We sell shower drains to plumbers and tilers. We need the rough-in set of a linear shower drain: the part that is buried in the floor before the tiles and the separate grate set go in.

1. Volume is 30,000 sets a year.
2. The trough is 600 mm long over its rim. It must take grates that need 55 mm of width and 15 mm of depth inside.
3. The top of the rim must be settable to any height from 105 to 140 mm above the slab. With the waste pipe already joined, at least 8 mm of adjustment and all levelling must be possible by hand.
4. The waste pipe is DN50 with push-fit sockets to EN 1451, laid horizontally. The plumber chooses on site between one long side and either end.
5. The water seal is 50 mm and an 8 mm ball passes, both to EN 1253. The trap comes out from above, by hand, after tiling.
6. Flow is 40 l/min with 20 mm of water over 10 mm tiles, and never under the 24 l/min of EN 1253.
7. Water is up to 60 °C, with short discharges at 93 °C.
8. Before the screed is laid, the channel bears an installer's foot, 800 N, anywhere along it. Bedded in screed, it meets class K3, 3 kN.
9. Waterproofing is joined to the rim at the factory and reaches at least 60 mm beyond it all round. The set stays within 850 x 350 mm in plan.
10. Until the grate is fitted, mortar is kept out of the drain and the tiler has an edge to work to.
11. One set weighs 3 kg at most.
12. Our factory presses sheet metal and moulds plastics and rubber. It has no steam chest, and moulded parts are not machined afterwards.

---

**A 50 mm seal under a shallow floor**

At the lowest floor, 105 mm, a 20 mm trough leaves 85 mm for trap and outlet. A plain DN50 pipe bend needs one 46 mm bore above the spill level, 50 mm of seal and another bore below: 142 mm. It also stays in the floor when it clogs.

I use a flat dip tube nested in a cup, and both lift out through a slot in the trough. The spill edge is 10 mm below the trough, the tube ends 50 mm lower, and 8.5 mm of passage and a 1.5 mm floor bring the cup to 70 mm. With 2 mm of downward travel, 0.5 mm of clearance and a 2.5 mm sump floor, the stack is 75 mm. The sump floor is level with the outlet's invert, so only a narrow well under the trap goes deeper. Some water stays in it, and a cloth reaches it through the neck.

The narrowest passage is the tube's lower end: 159 x 9.1 mm plus 175 mm² of round ends, less 38 mm² of webs, about 1,580 mm². At 40 l/min the water runs at 667,000 / 1,580 = 0.42 m/s.

**Adjusting after the pipe is joined**

If channel and sump were one piece, levelling would drag the pipe along. Instead the sump is fixed to the slab, and a 40 mm stainless neck under the channel slides in a rubber seal in the sump's lid. At the top of the travel the neck's straight wall still reaches 14 mm past the lip, or 4 mm with the thin board left out.

The lid is polypropylene and grows in hot water: 105 mm x 0.00013 x 73 K = 1.0 mm at each end at 93 °C. The lip therefore has 1.5 mm of interference, which leaves 0.5 mm with the neck centred.

**Height in steps, level by thread**

One long threaded leg would be simpler to explain. But with the nut where my wheel has it, a leg tall enough for 140 mm ends 96 mm above the slab, and at 105 mm the trough's underside is at 86 mm. It would have to be cut on site.

I split the job. Two 20 mm boards and one 10 mm board set the sump's height in steps of 10 mm, and each leg has a plug-in extension for each thick board. The thread covers 22 mm: 10 mm make up for the thin board, which has no extension, and 12 mm are for adjustment, from 2 mm below nominal to 10 mm above, so the steps overlap. The flange can stand anywhere from 93 to 155 mm.

Each leg carries a 40 mm hand wheel that is its nut. The pitch is 3 mm on a mean diameter of 14.8 mm, a lead angle of 3.7°, so a setting stays. The hub carries a head plate bolted under the channel, and two barbed fingers hold the plate down.

**A foot on the end of the trough**

The legs stand 480 x 65 mm apart and the trough ends 283 mm from the middle. A centred foot there puts 800 x 523 / 480 / 2 = 436 N on each near leg and lifts each far one by 36 N. Taking the channel as rigid, a foot 26 mm off centre puts 200 x (1 + 283/240 + 26/32.5) = 596 N on one leg. The thread has about 31 mm² of flank in contact, so that is 19 MPa, or 27 MPa under the 828 N of a foot on the flange's corner; acetal yields at about 65 MPa.

**Outlet on three sides**

An oblong sump cannot be turned a quarter under an oblong channel, so it has three like spigots, 50.1 mm across and at least 46.5 mm long outside the sump. Two are shut with O-ring plugs. The legs stand in line with the end spigots, and only 25 mm is free between their wheels, so a straight pipe does not pass. The head plates have a spare slot: bolted 23 mm further out, they leave 73 mm between jacket and wheels for a bend.

**Materials and how they are made**

- **Channel and neck:** stainless 304, 1.2 and 0.9 mm. At 30,000 a year drawing pays, and it has no welded corners to leak. It asks for round corners and for a slot pierced after the draw.
- **Sump, lid, plugs, trap and cover:** injection-moulded polypropylene. The ports are formed by slides, so no seam crosses their seal faces. The lid is hot-plate welded.
- **Legs, feet, extensions, links, head plates and fixing angles:** PA6-GF30, cored to even walls. The leg's thread has flats at the mould's parting. The wheels are acetal, with one turn of thread that straight pins can form.
- **Jacket, fillers and thick boards:** rigid foam from a weighed charge in a shut mould, since there is no steam chest. It asks for draft and for walls of about 5 mm. The thin board is die-cut from sheet.
- **Seals:** compression-moulded EPDM.
- **Membrane:** 0.5 mm fleece-faced film, die-cut and bonded to the flange. EPDM pads back its ends.
- **Straps:** stainless strip from a progressive die.
- **Bought:** 40 x 3.5 O-rings, M5 x 15 weld studs, large washers and lock nuts.

**Putting it together**

The lid is welded to the sump, then neck seal and plugs go in and the sump is leak-tested. Fixing angles hook over the end spigots, fillers close the recesses, and the jacket goes over all. Neck and studs are welded to the channel before the membrane is bonded, so no heat reaches it. Wheels snap into the head plates, legs screw in from below, and their ends are heat-staked to heads. Plates and straps are then bolted on.

On site the boards are stacked, and the sump is screwed down and piped. Extensions, feet and links are plugged onto the legs, and the channel is lowered into the neck seal. The feet are screwed down where they land. Once the channel is level, the trap, with its seal on and its cup clipped to the tube, is pushed in, and the cover is set over it.

**Check against the brief**

- **Grate room:** the width is met, 62.6 mm inside. The depth is 17.1 mm at the trough's shallow ends, but only 20 - 12 = 8 mm is free over the trap's two lifting tabs, so 15 mm is missed there. The tabs must give way to a grip that folds down to 20 - 15 = 5 mm above the trough's underside, to be tried by hand.
- **Height 105 to 140 mm:** met, 93 to 155 mm. **Adjustment by hand:** met, 12 mm against 8 mm. **Levelling by hand:** met, the four wheels need no tool, and the sleeves let the channel tilt about a degree, 8 mm over the legs' 480 mm.
- **Outlet:** met on the long side as drawn: EN 1451 asks for 50.0 to 50.3 mm across and 46 mm of length. That leaves the moulding only 0.1 mm downward, to be measured on first parts. At the ends it is met only with a bend and a moved head plate; which bends fit the 73 mm has to be tried.
- **Water seal:** 50.0 mm as drawn, with no margin for moulding error; to be tested. **8 mm ball:** every gap passes it, 8.5 mm at the tightest, but it can come to rest in the 7.5 mm deep well under the trap; to be tested.
- **Trap out by hand:** met with the fixed tabs; the folding grip has yet to show it. Its 47.6 x 213.6 mm rim passes a 49 x 215 mm slot.
- **Flow:** I estimate 34 to 39 l/min at the stated head, so 40 is probably missed and 24 is expected to be met. Both are to be tested. For 40, the trap must be lengthened, and slot, neck and sump with it; the neck's 57 mm flange already fills the flat under the trough, so they cannot be widened. By how much, and whether the lip's interference and the room for a bend at the ends still suffice, has to be worked out.
- **Hot water:** to be tested, above all with the neck pushed to one end. Its 0.4 mm of play then leaves 0.5 - 0.4 = 0.1 mm of interference, which moulding error can use up, so how much further the lip must reach has to be worked out first.
- **800 N:** the legs bear it in compression: even 828 N on a leg's narrowest 80 mm² is 10 MPa, and moist PA6-GF30 takes about 100 MPa. With the channel set right down, some of it goes through the jacket, whose foam may dent; the load must be tried in that setting too. The plug fits hold only by crushed ribs: I estimate 115 to 140 N each, but 38 N when loosest and moist, against 36 N for a centred foot. A foot 26 mm off centre at the trough's end lifts one far leg by about 196 N, so "anywhere" is missed. The bare flange edge is not made to be stood on. Every plug fit from foot to leg needs a positive catch, and the flange a stiffer edge. A foot at that edge's corner puts 200 x (1 + 300/240 + 61.5/32.5) = 828 N on one leg and lifts the opposite one by 828 - 400 = 428 N, so each leg must be tested with both, from its floor screw, 43 mm to the side, up to the wheel's fingers.
- **K3:** to be tested in cured screed, which carries the load.
- **Waterproofing:** met, 77 mm at the ends and 80 mm or more at the sides, against 60 mm. The set is 754 x 284 mm in plan, within 850 x 350 mm. The end pads cover fleece that could otherwise bond to the screed.
- **Mortar and tiling edge:** partly met. The cover is 564 mm long and has closed ends, so it fills the trough and gives the tiler an edge along all of it. One of 229 mm would take a smaller mould, but the tiler would have to slide it along, which bares part of the slot. The skirt has 1.3 mm of play at each end, because in the sun it grows by 562 x 0.00013 x 30 K = 2.2 mm; thin slurry can still run in there. The cover also stands loose. It needs springy lips that grip the trough's smooth walls and close the ends; how stiff they must be, and how far so long a moulding bows, has to be worked out.
- **Mass:** met, about 2.5 kg as drawn, which leaves 0.5 kg for the longer trap and sump.

One more trade-off is the dip tube's mould seam, which crosses the groove of the trap's seal. Its step must stay under 0.05 mm. The seal there holds back only 50 mm of water, 490 Pa.

The model that follows doesn't yet have the folding grip, the longer trap, the neck seal's longer lip, the catches, the stiffer flange edge or the cover's lips. All of them hold up its release, the catches first, because a channel that tips can throw the installer.

design.py (build123d, millimetres) builds the pieces and their assembly, and ends with product, the parts list, where each made piece names the folder of its shop programs. Its other words: bodies: what moves as one, the first standing still; joins: how the copies of a body hold; joints: a tree, each at 0 in the pose drawn; after: joints that move first; holds_by: the pair that keeps a setting, or hand, or load; stops: copies that meet at the end of a range; loops: pins that close a linkage; order: each copy with the way it comes from, and how far; show: about six seconds of the product at work; stands: false if it is held, hung or bolted down; mounted: what a wall, door or bench holds; set: formed after fitting; comes_out: pulls right out; limbs: a latch, tab or flap that bends as part of its piece; carries: the load of its use; yearly: how many are made in a year; spec: the ratings, loads, sizes and flows of such a product; tolerances: datums, sizes and fits that matter, by piece. Part 1 of 2:

FILE: design.py
"""Rough-in set of a linear shower drain: channel, membrane, trap, jacketed base, height boards and levelling legs."""
from math import asin, degrees, radians, tan

from build123d import *


DRAFT, FINE_DRAFT = 1, 0.5
SLOPE, FINE_SLOPE = tan(radians(DRAFT)), tan(radians(FINE_DRAFT))
WALL, PLAY = 2.5, 0.2
ON_BASE, HANGING = (None, None, Align.MIN), (None, None, Align.MAX)

# Height boards; their holes take a fixing angle at any of the three ports
BOARD_L, BOARD_W, BOARD_Y, THICK_BOARD, THIN_BOARD, BOARD_HOLE = 396, 160, -31, 20, 10, 7
ANCHOR_OUT, ANCHOR_SPACING, SCREW_HOLE = 16.5, 64, 6
BASE_Z = 2 * THICK_BOARD + THIN_BOARD

# Jacket and fillers; heights from the base's underside
JACKET_L, JACKET_W, JACKET_H, JACKET_Y = 339, 134, 73, -19
ARCH_W, NOTCH_W, NOTCH_Z, FILLER_HOLE, FILLER_CHAMFER = 66, 41, 68, 32, 2
FILLER_T, FILLER_FACE, FOAM_GRIP, SIDE_GAP = 12, 5, 0.6, 1

# Drain body, lid and plugs; the end centres of the ovals lie SPAN apart
PORT_Z, PORT_D, PORT_WALL = 33, 50.1, 2  # three like DN50 spigots to EN 1451: 50.0 to 50.3 across, and 46 or more long outside the sump
SPAN, SUMP_R, SUMP_H, TONGUE, TONGUE_PLAY = 166, 32.5, 65.5, 2, 0.3
SUMP_FLOOR, WELL_R, WELL_CORNER = 10, 19, 4  # the floor is level with the ports' inverts, but for a well under the neck that takes the trap either way round
PLUG_WALL, PLUG_L, PLUG_LAND, GRIP_T, RING_BORE, RING_CORD, SEAT_R = 2, 13, 3, 2, 40, 3.5, 20.4
PORT_BACK, PORT_L = FILLER_FACE + PLUG_WALL, 62  # from the jacket's face to the tip, and from there into the sump
TIP_R, RING_Z = PORT_D / 2, PLUG_LAND + RING_CORD / 2
LAND_R = TIP_R - PORT_WALL - 2 * PLAY

# Fixing angle; x from the jacket's face
ANGLE_T, ANGLE_L, ANGLE_W, BARB_W, BARB_H = 3, 28, 86, 18, 3
HOOK_L, HOOK_R, HOOK_TIP, HOOK_LEAN = 24, 25.6, -5, 0.5
HOOK_X = -FILLER_T - 1 - HOOK_L

# Channel, neck and membrane; heights from the channel's underside at the slot
CHANNEL_Z, CHANNEL_T, SHEET, BEND_R = BASE_Z + 75, 1.21, 0.91, 2
TROUGH_L, TROUGH_W, TROUGH_H, TROUGH_CORNER = 567, 65, 20, 6  # outside; 69 wide between the flats of the flange
FALL, FALL_X = 0.01, 115  # the floor falls from both ends to the flat round the slot
FLANGE_L, FLANGE_W, FLANGE_Y, FLANGE_CORNER = 600, 113, -5, 5
SLOT_W, NECK_BORE, NECK_H, NECK_FLANGE, NOSE_CUT = 49, 39, 40, 57, 1.3
NECK_PLAY, SEAL_WEB, SEAL_LAP, SEAL_FLANGE, SEAL_NIP = 0.4, 1.3, 3, 2, 0.25
LIP_H, LIP_TIP, LIP_SQUEEZE = 5, 0.8, 1.5  # the lip follows the neck through its play and the lid's growth in hot water
MEMBRANE_L, MEMBRANE_W, MEMBRANE_T, WINDOW_R, CUT_R = 754, 284, 0.5, 2, 1
PAD_W, PAD_T = 140, 2
PAD_L = (MEMBRANE_L - FLANGE_L) / 2 - 1
NECK_R = NECK_BORE / 2 + SHEET
LID_HOLE = NECK_R + NECK_PLAY + SEAL_WEB
WINDOW_L, WINDOW_W = TROUGH_L + 2 * BEND_R, TROUGH_W + 2 * BEND_R  # the membrane ends where the flange's flat ends

# Trap; heights as for the channel. Water goes down at the back, up in the middle and over the cup's front; an 8 mm ball passes (EN 1253)
TRAP_WALL, WATER_SEAL, SPILL_Z, UNDER_GAP = 1.5, 50, -10, 8.5
CUP_R, CUP_SPAN, CUP_FRONT, CUP_CORNER, CUP_PLAY, TUBE_FRONT, TUBE_CORNER = 18, 159, -7, 5, 0.3, 3.2, 3
HEAD_R, HEAD_SPAN, BEAD_R, BEAD_Z, RIM_R, RIM_ROOT, RIM_TOP = 16.6, 164, 18.2, -7, 23.8, -0.3, 1.2
FIN_Z, FIN_ROOT, FIN_TIP, SQUEEZE = -5, 1.2, 0.8, 0.7
LUG, LUG_H, CATCH_W, CATCH_T, CATCH_NOSE = 1.6, 14, 9, 2, 5
SPACER_X, SPACER_H, SPACER_T, TAB_W, TAB_H, TAB_LIP = 45, 32, 1.8, 12, 8, 5
GUSSETS, GUSSET_H, GUSSET_T = 3, 7, 1
WEBS, WEB_PITCH, WEB_T = 2, 64, 1
TUBE_R, TUBE_Z = CUP_R - TRAP_WALL - CUP_PLAY, SPILL_Z - WATER_SEAL
CUP_END, TAB_X = CUP_SPAN / 2 + CUP_R, SPAN / 2 + BEAD_R

COVER_L, COVER_W, COVER_H, COVER_TOP, SKIRT_H, SKIRT_Z, SKIRT_T, SKIRT_STEP, SKIRT_R = 564, 64, 36, 3, 18, 2, 2, 1, 5
PANEL_L, PANEL_W, PANEL_DEPTH = 108, 20, 0.5
RIBS, RIB_PITCH, RIB_T, RIB_Z, RIB_FOOT, RIB_KNEE, RIB_DROP = 35, 16, 1.8, 16, 4, 8, 0.7
COVER_SEAT, COVER_LIFT = CHANNEL_T + RIB_DROP, 96

# Legs; heights from the floor, on which feet and boards both stand
LEG_X, LEG_SPACING = 240, 65
LINK_H, LINK_END, LINK_WAIST, LINK_BLEND, LINK_RIB, WINDOW_PITCH, WINDOWS = 4, 34, 24, 20, 3, 13, 3
TOE_L, TOE_Z, TOE_ROOT, TOE_TIP = 43, 7, 27, 18
POST_D, COLLAR_D, COLLAR_T, SHANK_D, THREAD_Z = 16, 24, 3, 18, 68
EXTENSIONS = 2  # one on each foot for each thick board
SPIGOT_D, SPIGOT_L, SPIGOT_FLAT, SPIGOT_BORE, TOE_BOSS = 12, 14, 5.2, 7, 10
SLIP, CRUSH, CRUSH_RIB, CRUSH_RIBS = 0.1, 0.2, 1.2, 4  # on the diameter: play of a plug fit, and interference of its ribs
CRUSH_L, PLUG_BAND = 1.5, 0.07  # the ribs bear only next to the shoulder, so that a hand pushes the fit home
LEG_BORE, STOP_T = 9, 3
THREAD_D, PITCH, THREAD_DEPTH, FLANK, NUT_LAND = 16, 3, 1.2, 30, 0.7  # self-locking, lead angle under 4 degrees
WHEEL_D, WHEEL_T, WHEEL_Z, HUB_D, LOBES, FLUTE_D, FLUTE_DEPTH = 40, 4, 80, 21, 12, 9, 1
HUB_H, HUB_PLAY, NUT_Z, NUT_TURN = 33, 0.3, 5 * PITCH, 0.95  # the hub runs on inside the sleeve
EYE_R, FINGER_Z, FINGER_W, FINGER_GAP, FINGER_BARB, FINGER_NOSE = 9.6, 20, 8, 1.5, 0.7, 3.5
SLEEVE_D, SLEEVE_Z = 25, 92
PLATE_L, PLATE_W, PLATE_T, PLATE_SIDE, PLATE_END, PLATE_CORNER = 68, 94, 3, 44, 24, 5
STUD_D, STUD_L, STUD_FLANGE, STUD_FLANGE_T, STUD_SPACING, STUD_HOLE, STUD_SLOT = 5, 15, 6.5, 0.8, 23, 5.5, 20
STRAP_W, STRAP_END, STRAP_FLAT, STRAP_RAMP, STRAP_TAIL, STRAP_BEND, STRAP_CORNER = 18, 9, 18, 14, 22, 30, 2
NUT_AF, NUT_H, LOCK_D, LOCK_H, WASHER_D, WASHER_BORE, WASHER_T = 8, 4.7, 7.5, 6.2, 15, 5.3, 1.2
POST_Z, PLATE_Z = TOE_Z + EXTENSIONS * THICK_BOARD, CHANNEL_Z + FALL * (LEG_X - FALL_X)
ROOT_R, LAND = THREAD_D / 2 - THREAD_DEPTH, PITCH / 2 - THREAD_DEPTH * tan(radians(FLANK))
DROP, RISE = CHANNEL_Z - BASE_Z - JACKET_H, 10  # the channel rests on the jacket, or rises until the wheels meet the legs' heads
STOP_Z = WHEEL_Z + NUT_Z + PITCH + RISE  # there the neck still reaches past its seal, also with the thin board left out
LEG_TOP = STOP_Z + STOP_T

# The jacket's faces at the two ends and in front, with x outward
ENDS = [Rot(0, 0, 0), Rot(0, 0, 180)]
FACES = [*[end * Pos(JACKET_L / 2, 0) for end in ENDS], Pos(0, JACKET_Y - JACKET_W / 2) * Rot(0, 0, -90)]
ANCHORS = [face * Pos(ANCHOR_OUT, side * ANCHOR_SPACING / 2) for face in FACES for side in (1, -1)]
PORTS = [face * Location((-PORT_BACK, 0, PORT_Z), (0, -90, 0)) for face in FACES]


def section(points, plane=Plane.XZ):
    """A closed outline; a third number rounds that corner."""
    with BuildSketch() as sketch:
        Polygon(*[p[:2] for p in points], align=None)
        for u, v, radius in (p for p in points if len(p) == 3):
            fillet(sketch.vertices().sort_by_distance((u, v, 0))[0], radius)
    return plane * sketch.face()


def oval(points, span=SPAN):
    """A section of (half width, z) points, run round an oval."""
    with BuildPart() as ring:
        outline = section(points, Plane.YZ.offset(span / 2))
        extrude(outline, span / 2, dir=(-1, 0, 0))
        revolve(outline, Axis((span / 2, 0, 0), (0, 0, -1)), 90)
        mirror(about=Plane.YZ)
        mirror(about=Plane.XZ)
    return ring.part


def turned(points):
    """A section of (radius, z) points, run round the z axis."""
    with BuildPart() as body:
        revolve(section(points), Axis.Z)
    return body.part


def downward(z):
    return Plane((0, 0, z), x_dir=(1, 0, 0), z_dir=(0, 0, -1))


def flatted(radius, front, corner, top, bottom, span=CUP_SPAN, foot=0):
    """An oval with a flat front, which narrows from top to bottom; foot rounds its lower edge."""
    with BuildPart() as form:
        with BuildSketch(Plane.XY.offset(top)):
            SlotCenterToCenter(span, 2 * radius)
            split(bisect_by=Plane.XZ.offset(-front), keep=Keep.BOTTOM)
            fillet(vertices().group_by(Axis.Y)[0], corner)
        extrude(amount=bottom - top, taper=FINE_DRAFT)
        if foot:
            fillet(form.edges().group_by(Axis.Z)[0], foot)
    return form.part


def make_thick_board():
    with BuildPart() as slab:
        with BuildSketch(), Locations((0, BOARD_Y)):
            RectangleRounded(BOARD_L, BOARD_W, 2)
        extrude(amount=THICK_BOARD, taper=FINE_DRAFT)
        with Locations(*ANCHORS):
            Cone(BOARD_HOLE / 2, BOARD_HOLE / 2 + THICK_BOARD * SLOPE, THICK_BOARD, align=ON_BASE, mode=Mode.SUBTRACT)
    return slab.part


def make_thin_board():
    with BuildPart() as slab:
        with BuildSketch(), Locations((0, BOARD_Y)):
            RectangleRounded(BOARD_L, BOARD_W, 2)
        extrude(amount=THIN_BOARD)
        with Locations(*ANCHORS):
            Hole(BOARD_HOLE / 2)
    return slab.part


def arch(plane, floor=0):
    """Outline of a port's recess: an arch under a square notch, opening downward."""
    r, n = ARCH_W / 2, NOTCH_W / 2
    with BuildSketch(plane) as sketch:
        with BuildLine():
            crown = CenterArc((0, PORT_Z), r, 2 * DRAFT, 180 - 4 * DRAFT)
            Polyline(crown @ 1, (-r - 1, 0), (r + 1, 0), crown @ 0)
        make_face()
        Polygon((-n - 0.5, PORT_Z), (n + 0.5, PORT_Z), (n, NOTCH_Z), (-n, NOTCH_Z), align=None)
        split(bisect_by=Plane.XZ.offset(-floor), keep=Keep.BOTTOM)
    return sketch.sketch


def jacket_block():
    with BuildPart() as block:
        with BuildSketch(), Locations((0, JACKET_Y)):
            RectangleRounded(JACKET_L, JACKET_W, 2)
        extrude(amount=JACKET_H, taper=FINE_DRAFT)
    return block.part


def make_jacket():
    pocket, ledge, mouth = SUMP_R - FOAM_GRIP, SUMP_H + WALL, NECK_FLANGE / 2 + 1
    with BuildPart() as jacket:
        add(jacket_block())
        # Pocket that grips the lid's edge
        add(oval([(0, 0), (pocket + ledge * SLOPE, 0), (pocket, ledge), (mouth, ledge), (mouth - PLAY, JACKET_H), (0, JACKET_H)]), mode=Mode.SUBTRACT)
        # It grips at the stiff round ends only, and clears the long sides, which bow a little and carry the gate marks
        with BuildSketch(downward(ledge)):
            RectangleRounded(SPAN + 4 * SIDE_GAP, 2 * (SUMP_R + SIDE_GAP), SIDE_GAP)
        extrude(amount=ledge, taper=-DRAFT, mode=Mode.SUBTRACT)
        extrude(arch(Plane.XZ), JACKET_W, dir=(0, -1, 0), mode=Mode.SUBTRACT)
        for side in (1, -1):
            extrude(arch(Plane.YZ.offset(side * SPAN / 2)), JACKET_W, dir=(side, 0, 0), mode=Mode.SUBTRACT)
    return jacket.part


def filler_room():
    """The recess in the filler's back drops over the plugged spigot"""
    with BuildPart() as room:
        with BuildSketch():
            SlotCenterToCenter(2 * PORT_Z, 2 * HOOK_R, rotation=90)
        extrude(amount=FILLER_T - FILLER_FACE, taper=DRAFT)
    return room.part


def make_filler():
    """Foam stopper that keeps screed out of an unused port's recess; it lies on its back."""
    r = FILLER_HOLE / 2
    with BuildPart() as filler:
        extrude(arch(Plane.XY, floor=ANGLE_T), FILLER_T, taper=FINE_DRAFT)
        add(filler_room(), mode=Mode.SUBTRACT)
        with Locations((0, PORT_Z)):
            add(turned([(0, 0), (r - PLAY, 0), (r, FILLER_T - FILLER_CHAMFER), (r + FILLER_CHAMFER, FILLER_T), (0, FILLER_T)]), mode=Mode.SUBTRACT)
    return filler.part


def sump_room():
    r = SUMP_R - WALL
    return oval([(0, WALL), (WELL_R, WALL, WELL_CORNER), (WELL_R + PLAY, SUMP_FLOOR, 2),
                 (r - (SUMP_H - SUMP_FLOOR) * SLOPE, SUMP_FLOOR, 1.5), (r, SUMP_H), (0, SUMP_H)])


def make_drain_body():
    under, lean, bore = SUMP_FLOOR - WALL, PORT_L * FINE_SLOPE, TIP_R - PORT_WALL
    with BuildPart() as body:
        # Sump, which stands on its well, and the spigots, chamfered for the socket's ring and the plug's
        add(oval([(0, 0), (WELL_R + WALL, 0, WELL_CORNER + WALL), (WELL_R + WALL + PLAY, under, 0.8),
                  (SUMP_R - (SUMP_H - under) * SLOPE, under, 2), (SUMP_R, SUMP_H), (0, SUMP_H)]))
        with Locations(*PORTS):
            add(turned([(0, 0), (TIP_R - 0.5, 0), (TIP_R, 2), (TIP_R, PORT_L), (0, PORT_L)]))
        add(sump_room(), mode=Mode.SUBTRACT)
        with Locations(*PORTS):
            add(turned([(0, 0), (bore + 0.6, 0), (bore, 2), (bore - lean, PORT_L), (0, PORT_L)]), mode=Mode.SUBTRACT)
    return body.part


def make_body_lid():
    """Its tongue locates it in the sump for welding; drawn at its welded height, without the melt allowance"""
    tongue = SUMP_R - WALL - TONGUE_PLAY
    with BuildPart() as lid:
        add(oval([(LID_HOLE, 0), (tongue - 1.7, 0, 0.6), (tongue - 1.6, -TONGUE), (tongue - 0.1, -TONGUE), (tongue, 0), (SUMP_R, 0), (SUMP_R, WALL), (LID_HOLE, WALL)]))
    return lid.part


def make_neck_seal():
    """Its groove nips the lid's edge. A cone leads the neck in, the web that the lid backs centres it,
    and it slides past the lip with some 20 N; drawn unsqueezed."""
    guide, tip, lap, top = NECK_R + NECK_PLAY, NECK_R - LIP_SQUEEZE, LID_HOLE + SEAL_LAP, WALL + SEAL_FLANGE
    with BuildPart() as seal:
        add(oval([(guide, 0), (tip, -LIP_H), (tip + LIP_TIP, -LIP_H), (LID_HOLE - 0.5, -SEAL_WEB), (lap, -LIP_TIP), (lap, SEAL_NIP), (LID_HOLE, SEAL_NIP),
                  (LID_HOLE, WALL - SEAL_NIP), (lap, WALL - SEAL_NIP), (lap, top), (guide + SEAL_FLANGE, top), (guide, WALL)]))
    return seal.part


def plug_room():
    """The plug's hollow, with the rib across it by which it is twisted and pulled."""
    mouth, r, step, floor = LAND_R - PLUG_WALL, SEAT_R - PLUG_WALL, PLUG_LAND - PLUG_WALL, PLUG_L - PLUG_WALL
    with BuildPart() as room:
        add(turned([(0, -PLUG_WALL), (mouth, -PLUG_WALL), (mouth - PLAY / 2, step, 0.5), (r, step, 1), (r - PLAY, floor, 1), (0, floor)]))
        with BuildSketch(downward(floor)):
            Rectangle(GRIP_T, PORT_D)
        extrude(amount=PLUG_L, taper=FINE_DRAFT, mode=Mode.SUBTRACT)
    return room.part


def make_port_plug():
    """Fits any of the three ports. The O-ring is stretched over a low bead onto a seamless seat;
    fitting and the water's pressure both push it against the shoulder."""
    nose, bead = SEAT_R - (PLUG_L - PLUG_LAND) * FINE_SLOPE, PLUG_L - PLUG_WALL
    with BuildPart() as plug:
        add(turned([(0, -PLUG_WALL), (TIP_R, -PLUG_WALL), (TIP_R, 0), (LAND_R, 0, 0.5), (LAND_R - PLAY / 2, PLUG_LAND), (SEAT_R, PLUG_LAND, 0.5),
                    (nose, bead), (nose + PLAY, bead + PLAY), (nose + PLAY, PLUG_L - 1), (nose - 1, PLUG_L), (0, PLUG_L)]))
        add(plug_room(), mode=Mode.SUBTRACT)
    return plug.part


def make_o_ring():
    with BuildPart() as ring:
        Torus((RING_BORE + RING_CORD) / 2, RING_CORD / 2)
    return ring.part


def hook_outline(radius, floor, edge, lean=0):
    """A quarter arch over a port, from its upright to a little past the crown."""
    with BuildSketch(Plane.YZ.offset(HOOK_X)) as outline:
        with BuildLine():
            arc = CenterArc((0, PORT_Z), radius, 0, 90 - degrees(asin(edge / radius)))
            Polyline(arc @ 1, (edge, floor), (radius + lean, floor), arc @ 0)
        make_face()
    return outline.sketch


def hook_room():
    with BuildPart() as room:
        extrude(hook_outline(HOOK_R, ANGLE_T - 0.3, HOOK_TIP - 2), HOOK_L, dir=(1, 0, 0), taper=FINE_DRAFT)
    return room.part


def make_fixing_angle():
    """The foot is screwed down through the boards, the hook holds a plugged port down, and the barb keeps the filler in."""
    side, back, middle = ARCH_W / 2, HOOK_R + ANGLE_T, HOOK_X + HOOK_L / 2
    with BuildPart() as angle:
        # Hook with drafted ends, and the rib behind it
        extrude(hook_outline(back, ANGLE_T, HOOK_TIP, HOOK_LEAN), HOOK_L, dir=(1, 0, 0))
        with BuildSketch(Plane.XY.offset(ANGLE_T)), Locations((middle, 0)):
            Rectangle(HOOK_L, ANGLE_W)
        extrude(amount=SUMP_H, taper=DRAFT, mode=Mode.INTERSECT)
        for z, thick, high in ((ANGLE_T, 2, side - back), (PORT_Z, 1.4, 0.5)):
            with BuildSketch(Plane.XY.offset(z)), Locations((middle, back - 1)):
                Rectangle(thick, high, align=(Align.CENTER, Align.MIN))
        loft()
        # Foot and tongue
        with BuildSketch():
            with Locations((PLAY + ANGLE_L / 2, 0)):
                RectangleRounded(ANGLE_L, ANGLE_W, 2)
            with Locations((HOOK_X, 0)):
                Rectangle(1 - HOOK_X, ARCH_W, align=(Align.MIN, Align.CENTER))
            with Locations((ANCHOR_OUT, 0)), GridLocations(1, ANCHOR_SPACING, 1, 2):
                Circle(SCREW_HOLE / 2, mode=Mode.SUBTRACT)
        extrude(amount=ANGLE_T)
        add(hook_room(), mode=Mode.SUBTRACT)
        extrude(section([(0, ANGLE_T), (BARB_H + 1, ANGLE_T), (1, ANGLE_T + BARB_H), (0, ANGLE_T + BARB_H)]), BARB_W / 2, both=True)
    return angle.part


def trough(inset):
    """All that lies above the channel's underside (inset 0) or above its top face (inset one thickness)."""
    flange_z, far = TROUGH_H - CHANNEL_T + inset, FLANGE_L / 2
    rise = inset + FALL * (far - FALL_X)
    with BuildPart() as form:
        with BuildSketch():
            RectangleRounded(TROUGH_L - 2 * inset, TROUGH_W - 2 * inset, TROUGH_CORNER - inset)
        extrude(amount=flange_z)
        extrude(section([(-far, rise), (-FALL_X, inset), (FALL_X, inset), (far, rise), (far, TROUGH_H), (-far, TROUGH_H)]), TROUGH_W, both=True, mode=Mode.INTERSECT)
        floor = form.edges().filter_by_position(Axis.Z, 0, rise)
        fillet(floor.filter_by(lambda edge: abs(edge.center().Y) > 1 or abs(edge.center().X) > FALL_X + 1), BEND_R + CHANNEL_T - inset)
        with BuildSketch(Plane.XY.offset(flange_z)):
            Rectangle(FLANGE_L + 4 * TROUGH_H, FLANGE_W + 4 * TROUGH_H)
        extrude(amount=TROUGH_H)
        fillet(form.faces().filter_by(Plane.XY).sort_by(Axis.Z)[-2].inner_wires()[0].edges(), BEND_R + inset)
    return form.part


def make_channel():
    with BuildPart() as channel:
        with BuildSketch():
            with Locations((0, FLANGE_Y)):
                RectangleRounded(FLANGE_L, FLANGE_W, FLANGE_CORNER)
            SlotCenterToCenter(SPAN, SLOT_W, mode=Mode.SUBTRACT)
        extrude(amount=TROUGH_H + 1)
        add(trough(0), mode=Mode.INTERSECT)
        add(trough(CHANNEL_T), mode=Mode.SUBTRACT)
    return channel.part

def make_neck():
    """Welded under the slot, its flange is the shoulder on which the trap lands; its turned-in nose keeps the cut edge off the seal."""
    bore, rim, bottom = NECK_BORE / 2, NECK_FLANGE / 2, -NECK_H - NOSE_CUT
    with BuildPart() as neck:
        add(oval([(0, bottom), (NECK_R, bottom, BEND_R + SHEET), (NECK_R, -SHEET, BEND_R), (rim, -SHEET), (rim, 0),
                  (bore, 0, BEND_R + SHEET), (bore, bottom + SHEET, BEND_R), (0, bottom + SHEET)]))
        split(bisect_by=Plane.XY.offset(-NECK_H))
    return neck.part


def make_membrane():
    with BuildPart() as membrane:
        with BuildSketch():
            RectangleRounded(MEMBRANE_L, MEMBRANE_W, CUT_R)
            RectangleRounded(WINDOW_L, WINDOW_W, WINDOW_R, mode=Mode.SUBTRACT)
        extrude(amount=MEMBRANE_T)
    return membrane.part


def make_end_pad():
    """Backs the membrane from the flange's end to its edge."""
    with BuildPart() as pad:
        with BuildSketch():
            RectangleRounded(PAD_L, PAD_W, CUT_R)
        extrude(amount=PAD_T)
    return pad.part


def cup_form(inset):
    floor = TUBE_Z - UNDER_GAP - TRAP_WALL + inset
    return flatted(CUP_R - inset, CUP_FRONT + inset, CUP_CORNER - inset, SPILL_Z, floor, foot=CUP_CORNER - 1 - inset)

def cup_room():
    """Gussets across the floor, in line with the flow, keep the long walls from leaning in as they shrink."""
    with BuildPart() as room:
        add(cup_form(TRAP_WALL))
        with BuildSketch(downward(TUBE_Z - UNDER_GAP + GUSSET_H)), GridLocations(SPACER_X, 1, GUSSETS, 1):
            Rectangle(GUSSET_T, 2 * CUP_R)
        extrude(amount=GUSSET_H, taper=-FINE_DRAFT, mode=Mode.SUBTRACT)
    return room.part


def make_trap_cup():
    """Its rim is the spill edge; the dip tube's catches hook under the lugs at its ends."""
    with BuildPart() as cup:
        add(cup_form(0))
        with BuildSketch(downward(SPILL_Z)):
            Rectangle(2 * (CUP_END + LUG), CATCH_W)
        extrude(amount=LUG_H, taper=FINE_DRAFT)
        add(cup_room(), mode=Mode.SUBTRACT)
    return cup.part


def tube_form(inset):
    return flatted(TUBE_R - inset, TUBE_FRONT + inset, TUBE_CORNER - inset, BEAD_Z + inset, TUBE_Z)


def tube_room():
    """The way down, under its wider mouth. Webs in line with the flow tie the back wall to the front, so that it backs the seal."""
    with BuildPart() as room:
        add([tube_form(TRAP_WALL), flatted(HEAD_R - TRAP_WALL, TUBE_FRONT + TRAP_WALL - PLAY, 1, RIM_TOP, BEAD_Z + TRAP_WALL, HEAD_SPAN)])
        with BuildSketch(downward(RIM_TOP)), GridLocations(WEB_PITCH, 1, WEBS, 1):
            Rectangle(WEB_T, 2 * CUP_R)
        extrude(amount=RIM_TOP - TUBE_Z, taper=-FINE_DRAFT, mode=Mode.SUBTRACT)
    return room.part


def spill_room():
    """The hollow under the head, through which the water passes over the cup's front."""
    return Rot(180, 0, 0) * flatted(HEAD_R - TRAP_WALL, PLAY - TUBE_FRONT, 2, -BEAD_Z, -RIM_ROOT, HEAD_SPAN, foot=1)


def make_dip_tube():
    """The tube nests in the cup's back and ends, so that the catches bear only the cup's weight; in the neck they have no room to open."""
    stop, bead_top, inside, end = SPILL_Z + CUP_PLAY, BEAD_Z + TRAP_WALL, CUP_FRONT + TRAP_WALL + CUP_PLAY, SPILL_Z - SPACER_H
    arm, hook, lip = CUP_END + LUG + PLAY / 2, SPILL_Z - LUG_H, TAB_H - TRAP_WALL
    with BuildPart() as fittings:
        # Drafted spacer that keeps the cup's front off the tube and stops on its rim
        extrude(section([(TUBE_FRONT + 1, 0), (TUBE_FRONT + 1, end - UNDER_GAP), (inside + SPACER_H * FINE_SLOPE, end), (inside, stop), (CUP_FRONT, stop), (CUP_FRONT - PLAY, 0)],
                        Plane.YZ.offset(SPACER_X)), 1, both=True)
        with BuildSketch(downward(0)), Locations((SPACER_X, 0)):
            Rectangle(SPACER_T, 2 * CUP_R)
        extrude(amount=-TUBE_Z, taper=FINE_DRAFT, mode=Mode.INTERSECT)
        # Catch with a lead-in, and lifting tab
        extrude(section([(arm, bead_top), (arm, hook), (arm - LUG, hook), (arm - LUG, hook - 1), (arm + 0.4, hook - CATCH_NOSE),
                         (arm + CATCH_T - 1, hook - CATCH_NOSE), (arm + CATCH_T, hook), (arm + CATCH_T, bead_top)]), CATCH_W / 2, both=True, taper=DRAFT)
        extrude(section([(TAB_X, 1), (TAB_X + 1.8, 1), (TAB_X + 1.8, lip), (TAB_X + TAB_LIP, lip), (TAB_X + TAB_LIP, TAB_H), (TAB_X + PLAY, TAB_H)]),
                TAB_W / 2, both=True, taper=DRAFT)
        mirror(about=Plane.YZ)
    with BuildPart() as tube:
        # Head with the seal's groove and the rim
        add(oval([(0, BEAD_Z), (BEAD_R, BEAD_Z), (BEAD_R, bead_top), (HEAD_R, bead_top), (HEAD_R, RIM_ROOT), (RIM_R, 0.1), (RIM_R, RIM_TOP), (0, RIM_TOP)]))
        add(spill_room(), mode=Mode.SUBTRACT)
        add([tube_form(0), fittings.part])
        add(tube_room(), mode=Mode.SUBTRACT)
    return tube.part


def make_trap_seal():
    """A sleeve whose fin bears in the neck and holds the trap with some 20 N; drawn unsqueezed."""
    foot, back, tip = BEAD_Z + TRAP_WALL, HEAD_R + 1, NECK_BORE / 2 + SQUEEZE
    with BuildPart() as seal:
        add(oval([(HEAD_R, foot), (back, foot), (back, FIN_Z), (tip, FIN_Z), (tip, FIN_Z + FIN_TIP), (back, FIN_Z + FIN_ROOT), (back, RIM_ROOT), (HEAD_R, RIM_ROOT)]))
    return seal.part


def make_cover():
    """Site cover and tiling aid; it fills the trough's length, and stands in it on its ribs."""
    skirt, roof = COVER_W / 2 - SKIRT_STEP, COVER_H - COVER_TOP
    inner, far = skirt - SKIRT_T, TROUGH_L / 2
    rise = FALL * (far - FALL_X) - RIB_DROP
    with BuildPart() as ribs:
        # Arches that carry a foot to the trough's floor, clear of the trap; their feet follow its fall
        extrude(section([(0, roof), (inner + 1, roof), (inner + 1, SKIRT_Z + RIB_DROP), (inner - 1, -RIB_DROP), (inner - RIB_FOOT, -RIB_DROP), (inner - RIB_KNEE, RIB_Z, 5), (0, RIB_Z)],
                        Plane.YZ), COVER_L / 2, both=True)
        mirror(about=Plane.XZ)
        extrude(section([(-far, rise), (-FALL_X, -RIB_DROP), (FALL_X, -RIB_DROP), (far, rise), (far, COVER_H), (-far, COVER_H)]), COVER_W, both=True, mode=Mode.INTERSECT)
        with BuildSketch(downward(roof)), GridLocations(RIB_PITCH, 1, RIBS, 1):
            Rectangle(RIB_T, COVER_W)
        extrude(amount=COVER_H, taper=FINE_DRAFT, mode=Mode.INTERSECT)
    with BuildPart() as cover:
        # The skirt runs all round, and ends above the floor's higher ends
        with BuildSketch(downward(SKIRT_H)):
            RectangleRounded(COVER_L - 2 * SKIRT_STEP, 2 * skirt, SKIRT_R)
        extrude(amount=SKIRT_H - SKIRT_Z, taper=DRAFT)
        with BuildSketch(Plane.XY.offset(SKIRT_H)):
            RectangleRounded(COVER_L, COVER_W, SKIRT_R + SKIRT_STEP)
        extrude(amount=COVER_H - SKIRT_H, taper=DRAFT)
        with BuildSketch():
            RectangleRounded(COVER_L - 2 * (SKIRT_STEP + SKIRT_T), 2 * inner, SKIRT_R - SKIRT_T)
        extrude(amount=roof, taper=DRAFT, mode=Mode.SUBTRACT)
        add(ribs.part)
        with BuildSketch(downward(COVER_H)):
            RectangleRounded(PANEL_L, PANEL_W, 2)
        extrude(amount=PANEL_DEPTH, mode=Mode.SUBTRACT)
    return cover.part


def make_link():
    """A ribbed frame that keeps two feet at the sleeves' spacing."""
    with BuildPart() as link:
        with BuildSketch():
            with GridLocations(1, LEG_SPACING, 1, 2):
                Circle(LINK_END / 2)
            Rectangle(LINK_WAIST, LEG_SPACING)
            fillet(vertices().filter_by(lambda corner: abs(corner.Y) < LEG_SPACING / 2 - 1), LINK_BLEND)
        extrude(amount=LINK_H, taper=DRAFT)
        with BuildSketch(), GridLocations(1, WINDOW_PITCH, 1, WINDOWS):
            RectangleRounded(LINK_WAIST - 2 * LINK_RIB, WINDOW_PITCH - LINK_RIB, 2)
        extrude(amount=LINK_H, taper=DRAFT, mode=Mode.SUBTRACT)
        with GridLocations(1, LEG_SPACING, 1, 2):
            Cone(POST_D / 2 - LINK_H * SLOPE, POST_D / 2, LINK_H, align=ON_BASE, mode=Mode.SUBTRACT)
    return link.part


def ribbed(diameter, length):
    """A tapered plug: it slips into a hole of that diameter, and the short ribs at its root, each with a lead-in, are crushed."""
    r, rib = (diameter - SLIP) / 2, CRUSH_RIB / 2
    with BuildPart() as plug:
        Cone(r, r - length * SLOPE, length, align=ON_BASE)
        with PolarLocations((diameter + CRUSH) / 2 - rib, CRUSH_RIBS, start_angle=180 / CRUSH_RIBS):
            add(turned([(0, 0), (rib, 0), (rib - CRUSH_L * SLOPE, CRUSH_L), (rib / 2, 2 * CRUSH_L), (0, 2 * CRUSH_L)]))
    return plug.part


def keyed(z, socket=False):
    """The tapered spigot with one flat by which foot, extensions and leg plug together, or its deeper socket."""
    r, depth, flat = SPIGOT_D / 2, SPIGOT_L + 0.5, SPIGOT_FLAT - (0 if socket else SLIP / 2)
    with BuildPart() as key:
        with Locations((0, 0, z)):
            Cone(r, r - depth * SLOPE, depth, align=ON_BASE) if socket else add(ribbed(SPIGOT_D, SPIGOT_L))
        split(bisect_by=Plane((flat, 0, z), z_dir=(1, 0, SLOPE)), keep=Keep.BOTTOM)
    return key.part


def heel_room():
    return turned([(0, 0), (LINK_END / 2 + 1, 0), (LINK_END / 2 + 0.5, LINK_H), (0, LINK_H)])


def toe_outline():
    lean = degrees(asin((TOE_ROOT - TOE_TIP) / 2 / TOE_L))
    with BuildSketch() as toe:
        with BuildLine():
            heel = CenterArc((0, 0), TOE_ROOT / 2, 180 - lean, 180 + 2 * lean)
            tip = CenterArc((0, TOE_L), TOE_TIP / 2, lean, 180 - 2 * lean)
            Line(heel @ 1, tip @ 0)
            Line(tip @ 1, heel @ 0)
        make_face()
    return toe.sketch


def make_foot():
    end, r, bore = TOE_Z + SPIGOT_L, POST_D / 2 - WALL, SPIGOT_BORE / 2
    with BuildPart() as foot:
        # The heel lies on the link; the toe stands on the floor on a rim and on the screw's boss
        extrude(toe_outline(), TOE_Z, taper=DRAFT)
        add(heel_room(), mode=Mode.SUBTRACT)
        with BuildSketch():
            add(toe_outline())
            Circle(LINK_END / 2 + 1, mode=Mode.SUBTRACT)
            offset(amount=-WALL)
        extrude(amount=LINK_H, taper=DRAFT, mode=Mode.SUBTRACT)
        with Locations((0, TOE_L)):
            Cone(TOE_BOSS / 2, TOE_BOSS / 2 + LINK_H * SLOPE, LINK_H, align=ON_BASE)
            Hole(SCREW_HOLE / 2)
        # Tapered seat in the link below, spigot above, cored through
        add(downward(LINK_H) * ribbed(POST_D, LINK_H))
        add(keyed(TOE_Z))
        add(turned([(0, 0), (r, 0), (r - PLAY, LINK_H, 1), (bore, TOE_Z - 1, 1), (bore - PLAY, end), (0, end)]), mode=Mode.SUBTRACT)
    return foot.part


def extension_core():
    floor, end, bore = SPIGOT_L + 0.5, THICK_BOARD + SPIGOT_L, SPIGOT_BORE / 2
    return keyed(0, socket=True) + turned([(0, floor), (SPIGOT_FLAT - 0.5, floor), (SPIGOT_FLAT - 0.6, THICK_BOARD - WALL, 1), (bore, THICK_BOARD - 1, 1), (bore - PLAY, end), (0, end)])


def make_extension():
    """Lengthens a leg by one thick board, and is left out with it."""
    with BuildPart() as extension:
        Cone(POST_D / 2 + THICK_BOARD * FINE_SLOPE, POST_D / 2, THICK_BOARD, align=ON_BASE)
        add(keyed(THICK_BOARD))
        add(extension_core(), mode=Mode.SUBTRACT)
    return extension.part


def thread_turn(tip, back, land, turns=1):
    """A turn of a groove or a ridge, from z = 0; it is land wide at the radius tip, and widens to the radius back."""
    wide = land + 2 * (back - tip) * tan(radians(FLANK))
    profile = section([(tip, -land / 2), (back, -wide / 2), (back, wide / 2), (tip, land / 2)])
    return Solid.sweep(profile, Edge.make_helix(PITCH, turns * PITCH, tip), is_frenet=True)


def leg_cores(top):
    """The hollows from the top and from the socket, which meet in the middle"""
    r, floor, middle = LEG_BORE / 2, POST_Z + SPIGOT_L + 0.5, (POST_Z + STOP_Z) / 2
    waist = r - (STOP_Z - middle) * SLOPE
    return [turned([(0, middle), (waist, middle), (r + (top - STOP_Z) * SLOPE, top), (0, top)]),
            keyed(POST_Z, socket=True) + turned([(0, floor), (r + PLAY, floor), (waist, middle), (0, middle)])]


def leg_with(end):
    """The leg, with that outline of (radius, z) points above its thread."""
    r, collar, flat, top = THREAD_D / 2, POST_Z + COLLAR_T, ROOT_R - PLAY / 2, end[-1][1]
    groove = thread_turn(ROOT_R, r + PLAY, LAND)
    with BuildPart() as leg:
        add(turned([(0, THREAD_Z), (r, THREAD_Z), (r, STOP_Z), (0, STOP_Z)]))
        for z in range(THREAD_Z - PITCH, STOP_Z + 1, PITCH):
            add(Pos(0, 0, z) * groove, mode=Mode.SUBTRACT, clean=False)
        # Flats at the parting line let the thread leave the mould
        for side in ENDS:
            relief = section([(flat, 0), (flat - 2 * r * SLOPE, r), (2 * r, 0), (flat - 2 * r * SLOPE, -r)], Plane.XY.offset(THREAD_Z))
            extrude(side * relief, STOP_Z, dir=(0, 0, 1), mode=Mode.SUBTRACT)
        add(turned([(0, POST_Z), (COLLAR_D / 2, POST_Z, 1), (COLLAR_D / 2, collar - 0.5, 1), (SHANK_D / 2, collar, 1), (SHANK_D / 2, THREAD_Z), (0, THREAD_Z)]))
        add(turned([(0, STOP_Z), *end, (0, top)]))
        add(leg_cores(top), mode=Mode.SUBTRACT)
    return leg.part


def make_leg():
    """Once the wheel is on, the leg's end is heat-staked to a head, which stops the wheel at the top"""
    return leg_with([(THREAD_D / 2, STOP_Z), (THREAD_D / 2, LEG_TOP, 2)])


def make_wheel():
    """A nut on the leg. The top of its hub carries the head plate, and two barbed fingers hold the plate down."""
    lean, neck, barb = HUB_H / 2 * FINE_SLOPE, EYE_R - PLAY, HUB_H + WALL + HUB_PLAY
    bore, waist, top = THREAD_D / 2 + PLAY, NUT_Z + PITCH / 2, barb + FINGER_NOSE
    with BuildPart() as fingers:
        add(turned([(0, FINGER_Z), (neck + 0.3, FINGER_Z), (neck, HUB_H - 1), (neck, barb), (EYE_R + FINGER_BARB, barb),
                    (EYE_R + FINGER_BARB, barb + 1), (neck - PLAY / 2, top), (0, top)]))
        Box(HUB_D, FINGER_W, top, align=(Align.CENTER, Align.CENTER, Align.MIN), mode=Mode.INTERSECT)
    with BuildPart() as thread:
        # One turn leaves a straight mould; its flat end meets the leg's head
        add(Pos(0, 0, NUT_Z) * thread_turn(ROOT_R + PLAY, bore + PLAY, NUT_LAND, NUT_TURN))
        split(bisect_by=Plane.XY.offset(NUT_Z + PITCH), keep=Keep.BOTTOM)
    with BuildPart() as wheel:
        with BuildSketch():
            Circle(WHEEL_D / 2)
            with PolarLocations((WHEEL_D + FLUTE_D) / 2 - FLUTE_DEPTH, LOBES, start_angle=180 / LOBES):
                Circle(FLUTE_D / 2, mode=Mode.SUBTRACT)
        extrude(amount=WHEEL_T, taper=DRAFT)
        Cone(HUB_D / 2 + lean, HUB_D / 2 - lean, HUB_H, align=ON_BASE)
        fillet(wheel.faces().filter_by(Plane.XY).sort_by(Axis.Z)[1].inner_wires()[0].edges(), 1)
        with Locations((0, 0, FINGER_Z)):
            Box(WHEEL_D, FINGER_W + 2 * FINGER_GAP, HUB_H, align=(Align.CENTER, Align.CENTER, Align.MIN), mode=Mode.SUBTRACT)
        add(fingers.part)
        add(turned([(0, 0), (bore + waist * FINE_SLOPE, 0), (bore, waist), (bore + (top - waist) * FINE_SLOPE, top), (0, top)]), mode=Mode.SUBTRACT)
        add(thread.part)
    return wheel.part


def make_head_plate():
    """Its top follows the channel's fall. The sleeves open downward, so that the channel can tilt about a degree on the hubs."""
    mouth, seat, r, bore = SLEEVE_Z - PLATE_Z, WHEEL_Z + HUB_H - PLATE_Z, SLEEVE_D / 2, HUB_D / 2 + HUB_PLAY
    half = [(PLATE_END / 2, -PLATE_W / 2), (PLATE_L / 2, -PLATE_SIDE / 2), (PLATE_L / 2, PLATE_SIDE / 2), (PLATE_END / 2, PLATE_W / 2)]
    with BuildPart() as head:
        with BuildSketch(Plane.XY.offset(-PLATE_T)):
            Polygon(*half, *[(-x, -y) for x, y in half], align=None)
            fillet(vertices(), PLATE_CORNER)
        extrude(amount=PLATE_T + 1, taper=DRAFT)
        split(bisect_by=Plane((0, 0, 0), z_dir=(-FALL, 0, 1)), keep=Keep.BOTTOM)
        # Three slots for the two studs, relieved for their flanges: bolted one slot further out, the legs leave room for a DN50 bend on an end port
        for grow, deep in ((0, PLATE_T), (2, STUD_FLANGE_T + 2 * PLAY)):
            with BuildSketch(Plane.XY.offset(-deep)), GridLocations(STUD_SPACING, 1, 3, 1):
                SlotOverall(STUD_SLOT + grow, STUD_HOLE + grow, rotation=90)
            extrude(amount=PLATE_T + 1, mode=Mode.SUBTRACT)
        # Sleeves, each with a lead-in and an inner shoulder that lies between a hub's top and its barbs
        with GridLocations(1, LEG_SPACING, 1, 2):
            add(turned([(0, mouth), (r, mouth, 0.4), (r - mouth * SLOPE, -PLATE_T), (0, -PLATE_T)]))
            add(turned([(0, mouth), (bore + 3 * PLAY, mouth), (bore + PLAY, mouth + 1), (bore - PLAY, seat), (EYE_R, seat), (EYE_R, seat + WALL),
                        (bore - PLAY, seat + WALL, 0.2), (bore, 1), (0, 1)]), mode=Mode.SUBTRACT)
    return head.part


def make_anchor_strap():
    """Anchors the channel in the screed; the stud's hole is at the origin."""
    ramp = Vector(STRAP_FLAT, SHEET / 2) + Vector(STRAP_RAMP, 0).rotate(Axis.Z, -STRAP_BEND)
    end = ramp.X + STRAP_TAIL
    with BuildPart() as strap:
        with BuildLine(Plane.XZ):
            FilletPolyline((-STRAP_END, SHEET / 2), (STRAP_FLAT, SHEET / 2), (ramp.X, ramp.Y), (end, ramp.Y), radius=BEND_R + SHEET / 2)
        with BuildSketch(Plane.YZ.offset(-STRAP_END)):
            Rectangle(STRAP_W, SHEET, align=(Align.CENTER, Align.MIN))
        sweep()
        ends = strap.edges().group_by(Axis.X)
        fillet((ends[0] + ends[-1]).filter_by(Axis.Z), STRAP_CORNER)
        with Locations((0, 0), (end - STRAP_END, 0)):
            Hole(STUD_HOLE / 2)
    return strap.part


def make_weld_stud():
    with BuildPart() as stud:
        Cylinder(STUD_D / 2, STUD_L, align=HANGING)
        Cylinder(STUD_FLANGE / 2, STUD_FLANGE_T, align=HANGING)
    return stud.part


def make_washer():
    with BuildPart() as washer:
        Cylinder(WASHER_D / 2, WASHER_T, align=ON_BASE)
        Hole(WASHER_BORE / 2)
    return washer.part


def make_nut():
    with BuildPart() as nut:
        with BuildSketch():
            RegularPolygon(NUT_AF / 2, 6, major_radius=False)
        extrude(amount=NUT_H)
        Cylinder(LOCK_D / 2, LOCK_H, align=ON_BASE)
        Hole(STUD_D / 2)
    return nut.part


BASE, CHANNEL = Pos(0, 0, BASE_Z), Pos(0, 0, CHANNEL_Z)
UNITS = [end * Pos(LEG_X, 0) for end in ENDS]
LEGS = [unit * side * Pos(0, LEG_SPACING / 2) for unit in UNITS for side in ENDS]
PLATES = [unit * Pos(0, 0, PLATE_Z) for unit in UNITS]
STUDS = [plate * Pos(x, 0, FALL * x) for plate in PLATES for x in (STUD_SPACING, 0)]
WASHERS = [plate * Pos(x, 0, -PLATE_T - strap - WASHER_T) for plate in PLATES for x, strap in ((STUD_SPACING, SHEET), (0, 0))]

if __name__ == "__main__":
    thick_board, filler, angle, pad = make_thick_board(), make_filler(), make_fixing_angle(), make_end_pad()
    link, foot, extension, leg, wheel = make_link(), make_foot(), make_extension(), make_leg(), make_wheel()
    head, strap = make_head_plate(), make_anchor_strap()
    plug, o_ring, stud, washer, nut = make_port_plug(), make_o_ring(), make_weld_stud(), make_washer(), make_nut()
    assembly = Compound(children=[
        *[Pos(0, 0, z) * thick_board for z in (0, THICK_BOARD)],  # Thick board
        Pos(0, 0, 2 * THICK_BOARD) * make_thin_board(),  # Thin board-1
        BASE * make_drain_body(),  # Drain body-1
        BASE * Pos(0, 0, SUMP_H) * make_body_lid(),  # Body lid-1
        BASE * Pos(0, 0, SUMP_H) * make_neck_seal(),  # Neck seal-1
        *[BASE * place * plug for place in PORTS[:2]],  # Port plug
        *[BASE * place * Pos(0, 0, RING_Z) * o_ring for place in PORTS[:2]],  # O-ring
        *[BASE * face * angle for face in FACES[:2]],  # Fixing angle
        *[BASE * face * Plane.YZ.offset(-FILLER_T).location * filler for face in FACES[:2]],  # Filler
        BASE * make_jacket(),  # Jacket-1
        *[unit * link for unit in UNITS],  # Link
        *[place * foot for place in LEGS],  # Foot
        *[place * Pos(0, 0, TOE_Z + n * THICK_BOARD) * extension for n in range(EXTENSIONS) for place in LEGS],  # Extension
        *[place * leg for place in LEGS],  # Leg
        *[place * Pos(0, 0, WHEEL_Z) * wheel for place in LEGS],  # Wheel
        CHANNEL * make_channel(),  # Channel-1
        CHANNEL * make_neck(),  # Neck-1
        CHANNEL * Pos(0, 0, TROUGH_H) * make_membrane(),  # Membrane-1
        *[CHANNEL * end * Pos((MEMBRANE_L - PAD_L) / 2, 0, TROUGH_H - PAD_T) * pad for end in ENDS],  # End pad
        *[place * head for place in PLATES],  # Head plate
        *[place * stud for place in STUDS],  # Weld stud
        *[place * Pos(0, 0, WASHER_T) * strap for place in WASHERS[::2]],  # Anchor strap
        *[place * washer for place in WASHERS],  # Washer
        *[place * Rot(180, 0, 0) * nut for place in WASHERS],  # Nut
        CHANNEL * make_dip_tube(),  # Dip tube-1
        CHANNEL * make_trap_seal(),  # Trap seal-1
        CHANNEL * make_trap_cup(),  # Trap cup-1
        CHANNEL * Pos(0, 0, COVER_SEAT + COVER_LIFT) * make_cover(),  # Cover-1
    ])


def copies(name, count):
    return [f"{name}-{n + 1}" for n in range(count)]


def made(material, finish, *names):
    return {name: {"folder": name.lower().replace(" ", "_"), "material": material, "finish": finish} for name in names}


def put(names, way=(0, 0, 1), travel=30, **more):
    return {"put": [names] if isinstance(names, str) else names, "from": way, "travel": travel, **more}


def plug_size(z, play=0):
    """A socket, or a spigot with that play, is moulded to a band centred on its drawn size, so that the ribs grip and still go home."""
    return {"at": [SPIGOT_L / 2 * SLOPE - (SPIGOT_D - play) / 2, 0, z + SPIGOT_L / 2], "size": [-PLUG_BAND, PLUG_BAND]}


UP, DOWN, OUTWARD = (0, 0, 1), (0, 0, -1), [(1, 0, 0), (-1, 0, 0)]
STAINLESS = {"material": "stainless steel 304", "finish": "stainless steel"}
WHEELS = [f"wheel {n + 1}" for n in range(len(LEGS))]
STACK = [*copies("Foot", 4), *copies("Extension", 4 * EXTENSIONS), *copies("Leg", 4)]
LOWEST, HIGHEST = -DROP * 360 / PITCH, RISE * 360 / PITCH

product = {
    "name": "Linear shower drain rough-in set",
    "yearly": 30000,
    "pieces": {
        **made("foam", "#77787a plastic", "Thick board", "Thin board"),  # rigid foam, as are jacket and fillers: foamed in a shut mould, not steamed from beads
        **made("foam", "#555657 plastic", "Jacket"),
        **made("foam", "#3c3d3e plastic", "Filler"),
        **made("PP", "black plastic", "Drain body", "Body lid", "Port plug", "Dip tube", "Trap cup"),
        **made("PP", "#1f8566 plastic", "Cover"),
        **made("PA6-GF30", "black plastic", "Fixing angle", "Link", "Foot", "Extension", "Head plate"),
        "Leg": {"folder": "leg", "material": "PA6-GF30", "finish": "black plastic", "set": True},
        **made("acetal (POM)", "#12654c plastic", "Wheel"),
        **made("rubber EPDM", "black rubber", "Neck seal", "Trap seal", "End pad"),
        **made(*STAINLESS.values(), "Channel", "Neck", "Anchor strap"),
        **made("fabric", "#8a8a8a plastic", "Membrane"),  # watertight polyethylene film with fleece on both faces, which does not fray
        "O-ring": {"bought": "ORING 40x3.5", "material": "rubber EPDM"},
        "Weld stud": {"bought": "weld stud ISO 13918 PT M5x15 A2", **STAINLESS, "grams": 2,
                      "threads": [{"male": True, "d": STUD_D, "pitch": 0.8, "from": [0, 0, -1.5], "to": [0, 0, -STUD_L]}]},
        "Washer": {"bought": "large washer ISO 7093 M5 A2", **STAINLESS, "grams": 1.5},
        "Nut": {"bought": "ISO7040 M5", **STAINLESS},
    },
    "bodies": {
        "base": ["Drain body-1"],
        **{name: [copy] for name, copy in zip(WHEELS, copies("Wheel", 4))},
        "channel": ["Channel-1", "Neck-1", "Membrane-1", *copies("End pad", 2), *copies("Head plate", 2), *copies("Anchor strap", 2),
                    *copies("Weld stud", 4), *copies("Washer", 4), *copies("Nut", 4)],
        "trap": ["Dip tube-1", "Trap seal-1", "Trap cup-1"],
        "cover": ["Cover-1"],
    },
